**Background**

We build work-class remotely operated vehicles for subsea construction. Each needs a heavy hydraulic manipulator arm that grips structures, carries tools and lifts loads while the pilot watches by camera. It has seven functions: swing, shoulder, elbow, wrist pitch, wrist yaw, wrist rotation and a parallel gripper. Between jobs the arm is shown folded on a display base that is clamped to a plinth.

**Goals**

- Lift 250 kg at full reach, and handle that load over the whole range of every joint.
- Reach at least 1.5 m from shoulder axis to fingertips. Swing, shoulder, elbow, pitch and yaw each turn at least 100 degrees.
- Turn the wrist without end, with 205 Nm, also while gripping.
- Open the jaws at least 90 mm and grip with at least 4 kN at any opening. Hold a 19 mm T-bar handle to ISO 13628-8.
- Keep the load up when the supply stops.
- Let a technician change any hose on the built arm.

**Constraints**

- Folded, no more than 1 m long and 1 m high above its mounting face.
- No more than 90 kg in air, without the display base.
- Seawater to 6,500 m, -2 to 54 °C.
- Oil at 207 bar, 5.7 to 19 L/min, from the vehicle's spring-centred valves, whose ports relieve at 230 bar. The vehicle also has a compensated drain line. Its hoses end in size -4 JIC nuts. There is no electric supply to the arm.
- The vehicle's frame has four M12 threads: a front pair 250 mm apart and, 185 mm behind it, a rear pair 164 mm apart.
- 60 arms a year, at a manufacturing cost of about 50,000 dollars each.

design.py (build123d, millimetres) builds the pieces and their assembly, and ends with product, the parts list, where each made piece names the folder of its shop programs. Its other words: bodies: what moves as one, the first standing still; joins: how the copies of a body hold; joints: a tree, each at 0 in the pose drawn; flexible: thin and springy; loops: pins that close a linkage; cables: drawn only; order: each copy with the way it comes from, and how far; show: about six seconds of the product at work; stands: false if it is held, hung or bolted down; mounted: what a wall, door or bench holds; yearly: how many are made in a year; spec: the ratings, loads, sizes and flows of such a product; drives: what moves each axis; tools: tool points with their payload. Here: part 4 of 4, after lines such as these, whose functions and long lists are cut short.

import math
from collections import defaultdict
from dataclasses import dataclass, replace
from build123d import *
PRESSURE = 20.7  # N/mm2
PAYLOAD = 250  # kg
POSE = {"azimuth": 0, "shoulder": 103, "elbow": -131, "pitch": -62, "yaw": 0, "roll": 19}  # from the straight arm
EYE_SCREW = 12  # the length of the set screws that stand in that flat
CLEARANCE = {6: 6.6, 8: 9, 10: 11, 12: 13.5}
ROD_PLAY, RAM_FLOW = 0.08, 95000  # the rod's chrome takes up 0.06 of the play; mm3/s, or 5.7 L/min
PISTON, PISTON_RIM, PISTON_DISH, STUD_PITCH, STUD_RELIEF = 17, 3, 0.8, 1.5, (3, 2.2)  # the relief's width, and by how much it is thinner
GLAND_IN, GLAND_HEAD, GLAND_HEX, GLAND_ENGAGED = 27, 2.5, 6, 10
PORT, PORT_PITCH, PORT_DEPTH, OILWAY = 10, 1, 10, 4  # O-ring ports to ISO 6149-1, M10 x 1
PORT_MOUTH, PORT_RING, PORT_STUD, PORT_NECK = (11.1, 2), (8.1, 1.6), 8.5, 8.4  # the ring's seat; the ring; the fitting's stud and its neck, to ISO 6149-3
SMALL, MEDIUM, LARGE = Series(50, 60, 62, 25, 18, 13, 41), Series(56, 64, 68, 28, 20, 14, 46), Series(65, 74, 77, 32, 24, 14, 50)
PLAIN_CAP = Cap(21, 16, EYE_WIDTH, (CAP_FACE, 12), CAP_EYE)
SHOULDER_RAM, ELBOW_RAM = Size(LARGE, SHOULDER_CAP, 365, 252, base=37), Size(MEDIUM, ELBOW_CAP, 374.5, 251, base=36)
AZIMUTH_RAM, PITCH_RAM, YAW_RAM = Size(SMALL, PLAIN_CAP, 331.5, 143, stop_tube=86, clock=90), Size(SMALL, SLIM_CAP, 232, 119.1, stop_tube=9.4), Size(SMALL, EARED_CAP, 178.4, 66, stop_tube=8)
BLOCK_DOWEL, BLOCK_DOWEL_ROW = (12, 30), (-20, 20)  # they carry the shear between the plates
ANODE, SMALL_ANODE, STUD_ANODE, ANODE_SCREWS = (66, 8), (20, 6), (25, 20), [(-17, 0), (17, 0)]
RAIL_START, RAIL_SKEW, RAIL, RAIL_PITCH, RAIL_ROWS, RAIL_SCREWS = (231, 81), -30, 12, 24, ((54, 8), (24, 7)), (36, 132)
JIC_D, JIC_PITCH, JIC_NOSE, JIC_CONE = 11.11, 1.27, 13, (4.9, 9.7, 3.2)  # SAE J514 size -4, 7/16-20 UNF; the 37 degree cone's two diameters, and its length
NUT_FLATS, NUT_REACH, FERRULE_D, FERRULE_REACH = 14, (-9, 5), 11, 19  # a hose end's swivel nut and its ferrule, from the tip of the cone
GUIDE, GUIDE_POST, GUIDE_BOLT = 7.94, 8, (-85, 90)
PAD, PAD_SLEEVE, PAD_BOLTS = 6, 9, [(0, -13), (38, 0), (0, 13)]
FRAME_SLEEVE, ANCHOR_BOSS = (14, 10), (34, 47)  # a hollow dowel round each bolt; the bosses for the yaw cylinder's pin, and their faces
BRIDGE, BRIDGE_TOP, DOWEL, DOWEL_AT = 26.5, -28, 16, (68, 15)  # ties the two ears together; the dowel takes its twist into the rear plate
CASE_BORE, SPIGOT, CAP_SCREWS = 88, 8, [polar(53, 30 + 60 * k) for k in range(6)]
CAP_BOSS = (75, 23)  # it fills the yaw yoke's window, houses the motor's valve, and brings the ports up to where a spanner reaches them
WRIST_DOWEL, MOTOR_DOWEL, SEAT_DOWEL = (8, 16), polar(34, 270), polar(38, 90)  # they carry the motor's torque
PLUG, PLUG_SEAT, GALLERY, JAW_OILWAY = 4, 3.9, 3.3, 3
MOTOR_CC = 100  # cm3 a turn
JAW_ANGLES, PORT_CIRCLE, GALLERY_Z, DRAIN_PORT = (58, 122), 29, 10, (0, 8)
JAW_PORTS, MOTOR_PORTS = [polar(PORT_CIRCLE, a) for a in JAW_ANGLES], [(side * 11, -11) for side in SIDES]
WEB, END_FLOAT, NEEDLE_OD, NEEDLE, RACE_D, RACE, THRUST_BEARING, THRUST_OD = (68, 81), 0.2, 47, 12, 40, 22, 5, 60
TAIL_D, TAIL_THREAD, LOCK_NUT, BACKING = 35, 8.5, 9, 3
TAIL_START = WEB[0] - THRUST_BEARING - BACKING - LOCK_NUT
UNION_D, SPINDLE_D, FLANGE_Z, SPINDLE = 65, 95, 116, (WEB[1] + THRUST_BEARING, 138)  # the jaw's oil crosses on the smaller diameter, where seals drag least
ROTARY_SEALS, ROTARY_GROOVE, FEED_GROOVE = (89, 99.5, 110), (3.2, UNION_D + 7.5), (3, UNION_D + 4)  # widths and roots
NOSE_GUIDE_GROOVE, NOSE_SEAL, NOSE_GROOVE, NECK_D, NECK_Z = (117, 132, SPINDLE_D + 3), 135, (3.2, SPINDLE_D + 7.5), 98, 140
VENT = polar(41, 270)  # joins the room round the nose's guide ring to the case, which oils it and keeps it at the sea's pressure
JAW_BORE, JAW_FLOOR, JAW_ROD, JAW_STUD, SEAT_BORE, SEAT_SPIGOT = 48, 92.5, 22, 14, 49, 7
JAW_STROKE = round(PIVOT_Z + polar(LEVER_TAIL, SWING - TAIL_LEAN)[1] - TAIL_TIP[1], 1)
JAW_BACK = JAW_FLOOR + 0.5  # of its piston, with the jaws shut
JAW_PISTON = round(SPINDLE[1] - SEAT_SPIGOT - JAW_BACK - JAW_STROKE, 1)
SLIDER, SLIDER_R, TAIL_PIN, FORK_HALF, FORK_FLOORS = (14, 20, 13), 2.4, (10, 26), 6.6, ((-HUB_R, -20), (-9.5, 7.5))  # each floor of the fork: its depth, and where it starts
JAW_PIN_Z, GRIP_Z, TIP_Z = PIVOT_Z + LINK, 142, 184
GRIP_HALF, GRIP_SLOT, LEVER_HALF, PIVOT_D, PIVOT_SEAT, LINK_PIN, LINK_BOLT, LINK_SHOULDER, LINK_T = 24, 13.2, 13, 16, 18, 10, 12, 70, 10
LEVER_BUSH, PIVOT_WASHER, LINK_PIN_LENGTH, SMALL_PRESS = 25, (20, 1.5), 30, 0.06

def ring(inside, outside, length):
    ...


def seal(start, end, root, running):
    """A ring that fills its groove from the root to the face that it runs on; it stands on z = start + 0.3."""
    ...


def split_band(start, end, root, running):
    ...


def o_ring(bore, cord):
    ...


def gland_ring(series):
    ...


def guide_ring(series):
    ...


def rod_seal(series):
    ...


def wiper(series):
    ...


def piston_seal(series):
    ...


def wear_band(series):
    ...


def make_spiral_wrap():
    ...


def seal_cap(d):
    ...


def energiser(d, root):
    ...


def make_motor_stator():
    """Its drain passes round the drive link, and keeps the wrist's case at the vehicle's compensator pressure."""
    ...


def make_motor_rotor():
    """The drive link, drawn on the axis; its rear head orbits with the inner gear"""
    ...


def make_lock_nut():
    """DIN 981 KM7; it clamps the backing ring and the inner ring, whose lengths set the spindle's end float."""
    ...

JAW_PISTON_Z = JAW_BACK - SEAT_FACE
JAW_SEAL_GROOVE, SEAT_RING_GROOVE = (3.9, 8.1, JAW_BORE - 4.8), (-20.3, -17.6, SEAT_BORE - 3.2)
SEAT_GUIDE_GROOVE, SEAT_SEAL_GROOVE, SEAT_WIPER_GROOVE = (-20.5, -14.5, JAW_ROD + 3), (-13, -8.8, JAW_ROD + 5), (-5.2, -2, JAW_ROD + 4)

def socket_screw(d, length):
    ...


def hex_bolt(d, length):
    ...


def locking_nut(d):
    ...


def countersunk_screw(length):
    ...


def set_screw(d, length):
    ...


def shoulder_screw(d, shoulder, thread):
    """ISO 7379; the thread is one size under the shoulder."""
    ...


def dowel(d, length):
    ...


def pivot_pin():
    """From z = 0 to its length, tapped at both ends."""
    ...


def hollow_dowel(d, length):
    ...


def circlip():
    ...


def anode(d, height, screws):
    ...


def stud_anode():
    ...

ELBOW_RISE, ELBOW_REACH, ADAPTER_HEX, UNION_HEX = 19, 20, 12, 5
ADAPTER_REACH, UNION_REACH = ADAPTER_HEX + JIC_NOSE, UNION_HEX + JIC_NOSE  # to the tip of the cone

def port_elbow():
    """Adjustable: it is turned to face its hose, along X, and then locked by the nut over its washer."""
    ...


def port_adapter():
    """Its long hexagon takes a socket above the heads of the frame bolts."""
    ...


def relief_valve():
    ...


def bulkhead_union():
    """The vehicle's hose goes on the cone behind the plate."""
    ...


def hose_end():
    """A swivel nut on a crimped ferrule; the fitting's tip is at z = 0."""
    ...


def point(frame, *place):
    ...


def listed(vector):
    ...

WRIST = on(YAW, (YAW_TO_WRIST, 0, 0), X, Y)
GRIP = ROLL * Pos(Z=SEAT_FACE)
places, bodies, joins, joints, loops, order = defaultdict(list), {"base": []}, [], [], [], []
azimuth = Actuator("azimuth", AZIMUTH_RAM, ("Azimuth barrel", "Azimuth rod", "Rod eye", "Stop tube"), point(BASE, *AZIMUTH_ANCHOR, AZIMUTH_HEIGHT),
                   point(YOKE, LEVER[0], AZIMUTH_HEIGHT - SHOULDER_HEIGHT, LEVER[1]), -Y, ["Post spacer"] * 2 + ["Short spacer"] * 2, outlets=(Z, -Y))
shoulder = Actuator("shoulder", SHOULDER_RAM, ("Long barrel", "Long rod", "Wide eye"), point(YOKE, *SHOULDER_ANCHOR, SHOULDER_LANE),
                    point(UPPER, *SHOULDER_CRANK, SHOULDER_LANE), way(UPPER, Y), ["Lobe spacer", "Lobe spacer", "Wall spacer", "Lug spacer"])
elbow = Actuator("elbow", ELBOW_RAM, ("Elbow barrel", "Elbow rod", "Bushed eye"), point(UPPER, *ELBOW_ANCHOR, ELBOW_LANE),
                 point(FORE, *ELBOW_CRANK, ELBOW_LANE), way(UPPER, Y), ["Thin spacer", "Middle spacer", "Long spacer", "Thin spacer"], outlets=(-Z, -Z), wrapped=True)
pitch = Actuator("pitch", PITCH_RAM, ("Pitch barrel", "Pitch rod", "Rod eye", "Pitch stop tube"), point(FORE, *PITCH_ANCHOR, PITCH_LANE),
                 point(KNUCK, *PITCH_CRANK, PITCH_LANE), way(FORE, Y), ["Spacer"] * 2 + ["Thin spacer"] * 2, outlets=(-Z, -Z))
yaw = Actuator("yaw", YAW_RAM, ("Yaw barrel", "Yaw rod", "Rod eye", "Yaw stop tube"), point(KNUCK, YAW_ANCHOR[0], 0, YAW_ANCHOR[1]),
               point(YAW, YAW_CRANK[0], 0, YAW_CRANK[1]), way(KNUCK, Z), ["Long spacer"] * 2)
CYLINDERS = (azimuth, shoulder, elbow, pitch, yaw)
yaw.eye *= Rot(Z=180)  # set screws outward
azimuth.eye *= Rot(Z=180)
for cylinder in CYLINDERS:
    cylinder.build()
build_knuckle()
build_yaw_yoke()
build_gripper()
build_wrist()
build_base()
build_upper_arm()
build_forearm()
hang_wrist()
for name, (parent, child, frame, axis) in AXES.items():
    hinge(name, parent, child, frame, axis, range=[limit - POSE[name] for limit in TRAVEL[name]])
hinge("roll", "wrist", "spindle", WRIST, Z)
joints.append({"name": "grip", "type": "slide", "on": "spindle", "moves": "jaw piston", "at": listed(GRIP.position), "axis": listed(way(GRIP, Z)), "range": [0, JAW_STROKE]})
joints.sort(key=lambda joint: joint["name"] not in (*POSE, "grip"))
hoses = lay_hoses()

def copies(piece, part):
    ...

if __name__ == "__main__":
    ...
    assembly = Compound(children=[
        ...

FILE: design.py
        *copies("Elbow piston seal", piston_seal(MEDIUM)),  # Elbow piston seal
        *copies("Elbow wear band", wear_band(MEDIUM)),  # Elbow wear band
        *copies("Shoulder gland O-ring", gland_ring(LARGE)),  # Shoulder gland O-ring
        *copies("Shoulder guide ring", guide_ring(LARGE)),  # Shoulder guide ring
        *copies("Shoulder rod seal", rod_seal(LARGE)),  # Shoulder rod seal
        *copies("Shoulder wiper", wiper(LARGE)),  # Shoulder wiper
        *copies("Shoulder piston seal", piston_seal(LARGE)),  # Shoulder piston seal
        *copies("Shoulder wear band", wear_band(LARGE)),  # Shoulder wear band
        *copies("Spiral wrap", make_spiral_wrap()),  # Spiral wrap
        *copies("Port elbow", port_elbow()),  # Port elbow
        *copies("Relief valve", relief_valve()),  # Relief valve
        *copies("Port adapter", port_adapter()),  # Port adapter
        *copies("Bulkhead union", bulkhead_union()),  # Bulkhead union
        *copies("Hose end", hose_end()),  # Hose end
        *copies("Motor stator", make_motor_stator()),  # Motor stator
        *copies("Motor rotor", make_motor_rotor()),  # Motor rotor
        *copies("Needle bearing", ring(RACE_D + 0.02, NEEDLE_OD + 0.03, NEEDLE)),  # Needle bearing
        *copies("Inner ring", ring(TAIL_D, RACE_D, RACE)),  # Inner ring
        *copies("Thrust bearing", ring(RACE_D + 0.1, THRUST_OD, THRUST_BEARING)),  # Thrust bearing
        *copies("Lock nut", make_lock_nut()),  # Lock nut
        *copies("Rotary seal", seal_cap(UNION_D)),  # Rotary seal
        *copies("Rotary O-ring", energiser(UNION_D, ROTARY_GROOVE[1])),  # Rotary O-ring
        *copies("Nose seal", seal_cap(SPINDLE_D)),  # Nose seal
        *copies("Nose O-ring", energiser(SPINDLE_D, NOSE_GROOVE[1])),  # Nose O-ring
        *copies("Nose guide ring", split_band(*NOSE_GUIDE_GROOVE, SPINDLE_D + 0.04)),  # Nose guide ring
        *copies("Cap O-ring", o_ring(CASE_BORE - 3.2, 2)),  # Cap O-ring
        *copies("Port O-ring", o_ring(9, 1.5)),  # Port O-ring
        *copies("Seat O-ring", o_ring(SEAT_RING_GROOVE[2], 2)),  # Seat O-ring
        *copies("Jaw guide ring", split_band(*SEAT_GUIDE_GROOVE, JAW_ROD)),  # Jaw guide ring
        *copies("Jaw rod seal", seal(*SEAT_SEAL_GROOVE, JAW_ROD - 0.7)),  # Jaw rod seal
        *copies("Jaw wiper", seal(*SEAT_WIPER_GROOVE, JAW_ROD - 0.5)),  # Jaw wiper
        *copies("Jaw piston seal", seal(*JAW_SEAL_GROOVE, JAW_BORE + 0.7)),  # Jaw piston seal
        *copies("Anode", anode(*ANODE, ANODE_SCREWS)),  # Anode
        *copies("Small anode", anode(*SMALL_ANODE, [(0, 0)])),  # Small anode
        *copies("Stud anode", stud_anode()),  # Stud anode
        *copies("Keeper bolt", hex_bolt(6, 16)),  # Keeper bolt
        *copies("Pad sleeve", ring(6.4, PAD_SLEEVE - 0.1, PAD)),  # Pad sleeve
        *copies("Guide post", ring(CLEARANCE[6], 13, GUIDE_POST)),  # Guide post
        *copies("Guide bolt", hex_bolt(6, 25)),  # Guide bolt
        *copies("Frame bolt", hex_bolt(10, 35)),  # Frame bolt
        *copies("Knuckle bolt", hex_bolt(10, 40)),  # Knuckle bolt
        *copies("Block bolt", hex_bolt(12, 50)),  # Block bolt
        *copies("Block screw", socket_screw(12, 40)),  # Block screw
        *copies("Mount screw", socket_screw(12, 40)),  # Mount screw
        *copies("Rear mount screw", socket_screw(12, 50)),  # Rear mount screw
        *copies("Long screw", socket_screw(6, 40)),  # Long screw
        *copies("Short screw", socket_screw(6, 25)),  # Short screw
        *copies("Guard screw", socket_screw(6, 30)),  # Guard screw
        *copies("Seat screw", socket_screw(8, 20)),  # Seat screw
        *copies("Pin screw", socket_screw(8, 10)),  # Pin screw
        *copies("Pin washer", ring(8.4, 24, 2)),  # Pin washer
        *copies("Countersunk screw", countersunk_screw(16)),  # Countersunk screw
        *copies("Anode screw", countersunk_screw(12)),  # Anode screw
        *copies("Set screw", set_screw(6, 8)),  # Set screw
        *copies("Eye screw", set_screw(6, EYE_SCREW)),  # Eye screw
        *copies("Oilway plug", dowel(PLUG + 0.06, 3.6)),  # Oilway plug
        *copies("Dowel", dowel(DOWEL + 0.02, 40)),  # Dowel
        *copies("Block dowel", dowel(*BLOCK_DOWEL)),  # Block dowel
        *copies("Wrist dowel", dowel(*WRIST_DOWEL)),  # Wrist dowel
        *copies("Frame sleeve", hollow_dowel(*FRAME_SLEEVE)),  # Frame sleeve
        *copies("Circlip", circlip()),  # Circlip
        *copies("Link nut", locking_nut(10)),  # Link nut

        *copies("Link pin", dowel(LINK_PIN, LINK_PIN_LENGTH)),  # Link pin
        *copies("Tail pin", dowel(*TAIL_PIN)),  # Tail pin
        *copies("Pivot pin", pivot_pin()),  # Pivot pin
        *copies("Pivot washer", ring(8.4, *PIVOT_WASHER)),  # Pivot washer
        *copies("Link bolt", shoulder_screw(LINK_BOLT, LINK_SHOULDER, 16)),  # Link bolt
    ])

ALUMINIUM, TI, TI_ALLOY = "aluminium 6061-T6", "titanium grade 2", "titanium grade 5"
ANODISED, WRIST_DARK, CAP_GREY = ((ALUMINIUM, f"{colour} anodised") for colour in ("#3e3e38", "#282826", "#575a58"))
PLAIN, CLEAR = (ALUMINIUM, "#909190 anodised"), (ALUMINIUM, "#b4b5b2 anodised")
TITANIUM, BLASTED = (TI, "#66696b titanium"), (TI, "#a3a7ab titanium")
ALLOYED, BLASTED_ALLOY, COATED = ((TI_ALLOY, finish) for finish in (TITANIUM[1], BLASTED[1], "#17181b paint"))
STAINLESS, CHROMED, BRONZE = ("stainless steel 316", "stainless steel"), ("stainless steel 17-4PH", "chrome"), ("phosphor bronze", "bronze")
HARDENED, CHROMED_HARDENED = (("stainless steel 420", finish) for finish in ("nickel", "chrome"))
ACETAL = ("acetal (POM)", "black plastic")
MOTOR_NAME = f"hydraulic gerotor motor set {MOTOR_CC} cm3, 207 bar, without housing and shaft: gear set, commutator valve, plates and drive link"


def made(folder, stuff, **words):
    return {"folder": folder, "material": stuff[0], "finish": stuff[1], **words}


def thread(male, d, lead, start, stop):
    return {"male": male, "d": d, "pitch": lead, "from": [0, 0, start], "to": [0, 0, stop]}


def rod_threads(size):
    return [thread(True, size.series.stud, STUD_PITCH, size.rod + STUD_RELIEF[0], size.rod + size.series.engaged)]


def barrel_threads(size):
    return [thread(False, size.series.thread, STUD_PITCH, size.mouth, size.mouth - GLAND_ENGAGED)]


def gland_threads(series):
    return [thread(True, series.thread, STUD_PITCH, -2.5, -GLAND_ENGAGED)]


def eye_threads(size):
    return [thread(False, size.series.stud, STUD_PITCH, -size.base, size.series.engaged + 1 - size.base)]


def screw(name):
    """Screws are of class A4-80."""
    return {"bought": name, "material": "stainless steel 316", "finish": "stainless steel"}


def fitting(name, *threads):
    return {**screw(name), "threads": list(threads)}


def port_thread():
    return thread(True, PORT, PORT_PITCH, -PORT_MOUTH[1], -PORT_STUD)


def jic_thread(male, root, tip):
    return thread(male, JIC_D, JIC_PITCH, root, tip - JIC_CONE[2])


def lined(size):
    return {"bought": f"PTFE-lined plain bearing on a 316 backing, ISO 3547, {size}", "material": "stainless steel 316", "finish": "stainless steel"}


def bronze_backed(size):
    return {"bought": f"bronze-backed PTFE plain bearing {size}", "material": "phosphor bronze", "finish": "bronze"}


def rustless(name):
    """What lies on the chromed spindle is stainless, should the sea get into the wrist's oil."""
    return {"bought": f"{name}, stainless", "material": "stainless steel 420", "finish": "stainless steel"}


def rubber(name):
    return {"bought": name, "material": "rubber NBR", "finish": "black rubber"}


def band(name):
    return {"bought": name, "material": "PTFE", "finish": "brown plastic", "flexible": True}


def seal_kit(ram):
    bore, d = ram.size.series.bore, ram.size.series.rod
    kit = {"Gland O-ring": rubber(f"O-ring {bore - 2.5} x 2 NBR"),
           "Guide ring": band(f"split rod guide ring {d} x {d + 3} x 9.5, filled PTFE"),
           "Rod seal": rubber(f"rod seal {d} x {d + 5} x 4, NBR"),
           "Wiper": rubber(f"rod wiper {d} x {d + 4} x 3, NBR"),
           "Piston seal": rubber(f"double-acting piston cap seal {bore} x {bore - 5} x 4, NBR"),
           "Wear band": band(f"split piston wear band {bore} x {bore - 3} x 3, filled PTFE")}
    return {ram.own(piece): words for piece, words in kit.items()}


def cylinder_drive(ram):
    """At full pressure: rated is its pull, and peak its push, which is the way that it lifts."""
    series = ram.size.series
    return {"joint": f"{ram.joint} stroke", "by": [ram.tube, ram.bar], "rated": round(PRESSURE * series.annulus, -2), "peak": round(PRESSURE * series.area, -2),
            "speed": round(RAM_FLOW / series.area)}


def reach_to(seconds, **angles):
    rams = {ram.joint: ram for ram in CYLINDERS}
    return {"move": dict((f"{axis} stroke", rams[axis].stroke_at(to)) if axis in rams else (axis, to) for axis, to in angles.items()), "seconds": seconds}


def oil(inlet, chamber, bore):
    return {"of": "hydraulic oil", "bar": round(10 * PRESSURE), "in": listed(inlet), "out": listed(chamber), "bore": bore}


FLOWS = [*[oil(point(port, ELBOW_REACH - 2, 0, ELBOW_RISE), point(azimuth.rear, 0, 20, z), OILWAY) for port, z in zip(azimuth.ports, (PLAIN_CAP.floor + 5, AZIMUTH_RAM.mouth - GLAND_IN - 5))],
         oil(point(WRIST, *JAW_PORTS[0], -CAP_BOSS[1] - ADAPTER_HEX), point(WRIST, 0, 0, JAW_FLOOR + 0.25), 2.5),  # the jaw takes 2.2 L/min
         oil(point(WRIST, *JAW_PORTS[1], -CAP_BOSS[1] - ADAPTER_HEX), point(WRIST, 0, 17, JAW_BACK + JAW_PISTON + 10), 2.5),
         *[{**oil(point(WRIST, *DRAIN_PORT, -CAP_BOSS[1] - ADAPTER_HEX), point(WRIST, *room), 1), "bar": 1} for room in ((0, 38, TAIL_START + 5), (*VENT, FLANGE_Z - 1))]]
JAW_PULL = round(PRESSURE * math.pi / 4 * (JAW_BORE**2 - JAW_ROD**2), -2)

product = {
    "name": "Seven-function subsea hydraulic manipulator arm",
    "yearly": 60,
    "pieces": {
        "Display disc": made("display_disc", PLAIN),
        "Lower plate": made("lower_plate", ANODISED),
        "Upper plate": made("upper_plate", ANODISED),
        "Side block": made("side_block", ANODISED),
        "Bulkhead": made("bulkhead", CLEAR),
        "Post collar": made("post_collar", ANODISED),
        "Thrust washer": made("thrust_washer", ACETAL),
        "Spacer": made("spacer", ACETAL),
        "Short spacer": made("short_spacer", ACETAL),
        "Middle spacer": made("middle_spacer", ACETAL),
        "Thin spacer": made("thin_spacer", ACETAL),
        "Lobe spacer": made("lobe_spacer", ACETAL),
        "Lug spacer": made("lug_spacer", ACETAL),
        "Wall spacer": made("wall_spacer", ACETAL),
        "Post spacer": made("post_spacer", ACETAL),
        "Long spacer": made("long_spacer", ACETAL),
        "Shoulder yoke": made("shoulder_yoke", ANODISED),
        "Hose guide": made("hose_guide", STAINLESS),
        "Stop pad": made("stop_pad", ACETAL),
        "Upper arm": made("upper_arm", ANODISED),
        "Forearm": made("forearm", ANODISED),
        "Hose strap": made("hose_strap", STAINLESS),
        "Rub pad": made("rub_pad", ACETAL),
        "Front plate": made("front_plate", ANODISED),
        "Rear plate": made("rear_plate", ANODISED),
        "Left block": made("left_block", ANODISED),
        "Right block": made("right_block", ANODISED),
        "Knuckle guard": made("knuckle_guard", ACETAL),
        "Yaw yoke": made("yaw_yoke", ANODISED),
        "Stub pin": made("stub_pin", HARDENED),
        "Short stub pin": made("short_stub_pin", HARDENED),
        "Base pin": made("base_pin", HARDENED),
        "Azimuth pin": made("azimuth_pin", HARDENED),
        "Lobe pin": made("lobe_pin", HARDENED),
        "Elbow pin": made("elbow_pin", HARDENED),
        "Flush pin": made("flush_pin", HARDENED),
        "Shoulder cylinder pin": made("shoulder_ram_pin", HARDENED),
        "Anchor pin": made("anchor_pin", HARDENED),
        "Yaw anchor pin": made("yaw_anchor_pin", HARDENED),
        "Long eye pin": made("long_eye_pin", HARDENED),
        "Eye pin": made("eye_pin", HARDENED),
        "Short eye pin": made("short_eye_pin", HARDENED),
        "Keeper": made("keeper", STAINLESS),
        "Long barrel": made("long_barrel", COATED, threads=barrel_threads(SHOULDER_RAM)),
        "Shoulder cap": made("shoulder_cap", COATED),
        "Elbow barrel": made("elbow_barrel", ALLOYED, threads=barrel_threads(ELBOW_RAM)),
        "Elbow cap": made("elbow_cap", ALLOYED),
        "Azimuth barrel": made("azimuth_barrel", ALLOYED, threads=barrel_threads(AZIMUTH_RAM)),
        "Pitch barrel": made("pitch_barrel", ALLOYED, threads=barrel_threads(PITCH_RAM)),
        "Yaw barrel": made("yaw_barrel", ALLOYED, threads=barrel_threads(YAW_RAM)),
        "Long rod": made("long_rod", CHROMED, threads=rod_threads(SHOULDER_RAM)),
        "Elbow rod": made("elbow_rod", CHROMED, threads=rod_threads(ELBOW_RAM)),
        "Azimuth rod": made("azimuth_rod", CHROMED, threads=rod_threads(AZIMUTH_RAM)),
        "Pitch rod": made("pitch_rod", CHROMED, threads=rod_threads(PITCH_RAM)),
        "Yaw rod": made("yaw_rod", CHROMED, threads=rod_threads(YAW_RAM)),
        "Gland": made("gland", TITANIUM, threads=gland_threads(SMALL)),
        "Elbow gland": made("elbow_gland", TITANIUM, threads=gland_threads(MEDIUM)),
        "Shoulder gland": made("shoulder_gland", TITANIUM, threads=gland_threads(LARGE)),
        "Stop tube": made("stop_tube", PLAIN),
        "Pitch stop tube": made("pitch_stop_tube", PLAIN),
        "Yaw stop tube": made("yaw_stop_tube", PLAIN),
        "Rod eye": made("rod_eye", ALLOYED, threads=eye_threads(PITCH_RAM)),
        "Bushed eye": made("bushed_eye", ALLOYED, threads=eye_threads(ELBOW_RAM)),
        "Wide eye": made("wide_eye", ALLOYED, threads=eye_threads(SHOULDER_RAM)),
        "Port cap": made("port_cap", CAP_GREY),
        "Wrist housing": made("wrist_housing", WRIST_DARK),
        "Spindle": made("spindle", CHROMED, threads=[thread(True, TAIL_D, STUD_PITCH, TAIL_START, TAIL_START + TAIL_THREAD)]),
        "Backing ring": made("backing_ring", STAINLESS),
        "Jaw piston": made("jaw_piston", BRONZE, threads=[thread(False, JAW_STUD, STUD_PITCH, 0, JAW_PISTON - STUD_RELIEF[0])]),
        "Drive yoke": made("drive_yoke", CHROMED_HARDENED, threads=[thread(True, JAW_STUD, STUD_PITCH, JAW_PISTON_Z + 0.5, JAW_PISTON_Z + JAW_PISTON - 3)]),
        "Gripper body": made("gripper_body", BLASTED),
        "Slider": made("slider", BRONZE),
        "Jaw lever": made("lever", BLASTED_ALLOY),
        "Jaw link": made("link", BLASTED_ALLOY),
        "Jaw": made("jaw", BLASTED),
        "Joint bush": lined("flanged, 25 x 28 x 16.5"),
        "Lug bush": lined("40 x 44 x 30"),
        "Eye bush": lined("25 x 28 x 25"),
        "Ear bush": lined("25 x 28 x 10"),
        "Cap bush": lined("25 x 28 x 20"),
        "Ram bush": lined("30 x 34 x 40"),
        "Lever bush": bronze_backed("16 x 18 x 25"),
        "Link bush": bronze_backed("10 x 12 x 10"),
        "Link end bush": bronze_backed("12 x 14 x 10"),
        "Jaw stud O-ring": rubber("O-ring 11.5 x 1.5 NBR"),
        "Fitting O-ring": rubber("O-ring 8.1 x 1.6 NBR"),
        **seal_kit(azimuth),
        **seal_kit(elbow),
        **seal_kit(shoulder),
        "Spiral wrap": {"bought": "spiral hose guard 64 mm", "material": "HDPE", "finish": "black plastic", "flexible": True},
        "Port elbow": fitting("adjustable elbow M10 x 1 ISO 6149-3 to JIC -4, with lock nut, 316, 315 bar", port_thread(),
                              {**jic_thread(True, 0, 0), "from": [ELBOW_REACH - JIC_NOSE, 0, ELBOW_RISE], "to": [ELBOW_REACH - JIC_CONE[2], 0, ELBOW_RISE]}),
        "Relief valve": fitting("safety relief valve M10 x 1 ISO 6149, 316, opens at 260 bar", port_thread()),
        "Port adapter": fitting("long straight adapter M10 x 1 ISO 6149-3 to JIC -4, 316, 345 bar", port_thread(), jic_thread(True, ADAPTER_HEX, ADAPTER_REACH)),
        "Bulkhead union": fitting("bulkhead union JIC -4, 316, 345 bar", thread(True, JIC_D, JIC_PITCH, 0, -RAIL), jic_thread(True, UNION_HEX, UNION_REACH)),
        "Hose end": fitting("crimped hose end DN4 with JIC -4 swivel nut, 316, 345 bar", jic_thread(False, NUT_REACH[0], 0)),
        "Motor stator": {"bought": MOTOR_NAME, "material": "steel", "finish": "blackened steel", "grams": 1400},
        "Motor rotor": {"bought": MOTOR_NAME, "material": "steel", "finish": "steel", "grams": 140},
        "Needle bearing": {**rustless("drawn cup needle roller bearing HK4012"), "grams": 30},
        "Inner ring": rustless("hardened needle bearing inner ring IR 35 x 40 x 22"),
        "Thrust bearing": {**rustless("needle thrust bearing AXK4060 with two AS washers"), "grams": 40},
        "Lock nut": fitting("shaft lock nut KM7 with locking insert, A4", thread(False, TAIL_D, STUD_PITCH, 0, LOCK_NUT)),
        "Rotary seal": band("rotary cap seal ring for a 65 shaft, filled PTFE, 300 bar"),
        "Rotary O-ring": rubber("O-ring 67.95 x 2.62 NBR"),
        "Nose seal": band("rotary cap seal ring for a 95 shaft, filled PTFE, 300 bar"),
        "Nose O-ring": rubber("O-ring 97.7 x 2.62 NBR"),
        "Nose guide ring": band("split guide ring 95 x 98 x 14.5, bronze-filled PTFE"),
        "Cap O-ring": rubber("O-ring 85 x 2 NBR"),
        "Port O-ring": rubber("O-ring 9 x 1.5 NBR"),
        "Seat O-ring": rubber("O-ring 45 x 2 NBR"),
        "Jaw guide ring": band("split rod guide ring 22 x 25 x 5.5, filled PTFE"),
        "Jaw rod seal": rubber("rod seal 22 x 27 x 4, NBR"),
        "Jaw wiper": rubber("rod wiper 22 x 26 x 3, NBR"),
        "Jaw piston seal": rubber("double-acting piston cap seal 48 x 43 x 4, NBR"),
        "Anode": {"bought": "zinc disc anode 66 x 8", "material": "zinc", "finish": "zinc"},
        "Small anode": {"bought": "zinc button anode 20 x 6", "material": "zinc", "finish": "zinc"},
        "Stud anode": {"bought": "zinc stud anode 25 x 20", "material": "zinc", "finish": "zinc"},
        "Keeper bolt": screw("ISO4017 M6x16"),
        "Pad sleeve": screw("compression limiter sleeve 6.4 x 9 x 6, A4"),
        "Guide post": screw("spacer sleeve 6.6 x 13 x 8, A4"),
        "Guide bolt": screw("ISO4017 M6x25"),
        "Frame bolt": screw("ISO4017 M10x35"),
        "Knuckle bolt": screw("ISO4017 M10x40"),
        "Block bolt": screw("ISO4017 M12x50"),
        "Block screw": screw("ISO4762 M12x40"),
        "Mount screw": screw("ISO4762 M12x40"),
        "Rear mount screw": screw("ISO4762 M12x50"),
        "Long screw": screw("ISO4762 M6x40"),
        "Short screw": screw("ISO4762 M6x25"),
        "Guard screw": screw("ISO4762 M6x30"),
        "Seat screw": screw("ISO4762 M8x20"),
        "Pin screw": screw("ISO4762 M8x10"),
        "Pin washer": screw("large washer ISO 7093 8.4 x 24 x 2, A4"),
        "Countersunk screw": screw("ISO10642 M6x16"),
        "Anode screw": screw("ISO10642 M6x12"),
        "Set screw": screw("ISO4026 M6x8"),
        "Eye screw": screw("ISO4026 M6x12"),
        "Oilway plug": screw("expander sealing plug 4 mm, stainless, 350 bar"),
        "Dowel": screw("ISO2338 16x40"),
        "Block dowel": screw("ISO2338 12x30"),
        "Wrist dowel": screw("ISO2338 8x16"),
        "Frame sleeve": screw("hollow dowel 14 x 10.5 x 10, A4"),
        "Circlip": {**screw("circlip DIN 471 25 x 1.2, A4"), "flexible": True},
        "Link nut": screw("ISO7040 M10"),
        "Link pin": screw("ISO2338 10x30"),
        "Tail pin": screw("ISO2338 10x26"),
        "Pivot pin": fitting("hinge pin 16 x 45, tapped M8 at both ends, A4-80", *[thread(False, 8, 1.25, mouth, mouth + depth) for mouth, depth in ((0, 10.5), (45, -10.5))]),
        "Pivot washer": screw("washer 8.4 x 20 x 1.5, A4"),
        "Link bolt": {**screw("shoulder bolt ISO 7379 12 x 70, A4-80"), "threads": [thread(True, 10, 1.5, -LINK_SHOULDER, -LINK_SHOULDER - 16)]},
    },
    "bodies": bodies,
    "joins": joins,  # besides these, all screws, plugs and rod threads are set in locking compound
    "joints": joints,
    "loops": loops,
    "order": order,
    # Load chart: the shoulder and the elbow lift the payload through their whole ranges, with 67 and 48 kN at worst, when stowed; the pitch takes 35 kN.
    # Where the load hangs behind the joint they pull, and bear 190 kg in the shoulder's last 3 degrees and the elbow's last 6, and 210 in the pitch's lowest 6. The yaw bears it through its whole range.
    # An overloaded axis yields through its reliefs: at 86 kN on the shoulder's rod, which buckles at 260, and 64 kN on the elbow's, which buckles at 147.
    "drives": [*map(cylinder_drive, CYLINDERS),
               # The motor gives 280 N m; seals and guide take 20 of it, and 45 more while the jaws grip at full pressure.
               {"joint": "roll", "by": ["Motor stator-1", "Motor rotor-1"], "rated": 205, "peak": 260, "speed": 210},
               {"joint": "grip", "by": ["Spindle-1", "Jaw piston-1"], "rated": JAW_PULL, "peak": JAW_PULL, "speed": 20}],
    "tools": [{"on": "Jaw-1", "at": listed(point(GRIP, 0, 0, GRIP_Z)), "payload_kg": PAYLOAD}],
    "cables": hoses,
    "stands": False,
    "mounted": ["Display disc-1"],  # at work the vehicle's frame takes the disc's place
    "show": [reach_to(1.5, shoulder=70, elbow=-60, pitch=-30, grip=JAW_STROKE),
             reach_to(1.5, azimuth=35, shoulder=33, elbow=-46, pitch=-15, yaw=30),
             reach_to(0.6, grip=4),
             reach_to(1, roll=180),
             reach_to(1.5, azimuth=-30, shoulder=63, elbow=-30, pitch=10, yaw=-30),
             reach_to(1.5, **{**POSE, "roll": 360, "grip": 0})],
    # 73 kg for the arm, and 12 kg for the display disc, which is an estimate
    "spec": {"grams": 85000, "depth_m": 6500, "use": "subsea, salt water", "celsius": [-2, 54], "flows": FLOWS,
             "loads": [{"in": copy, "bar": round(10 * PRESSURE)} for copy in (*[ram.tube for ram in CYLINDERS], "Spindle-1")]},
}
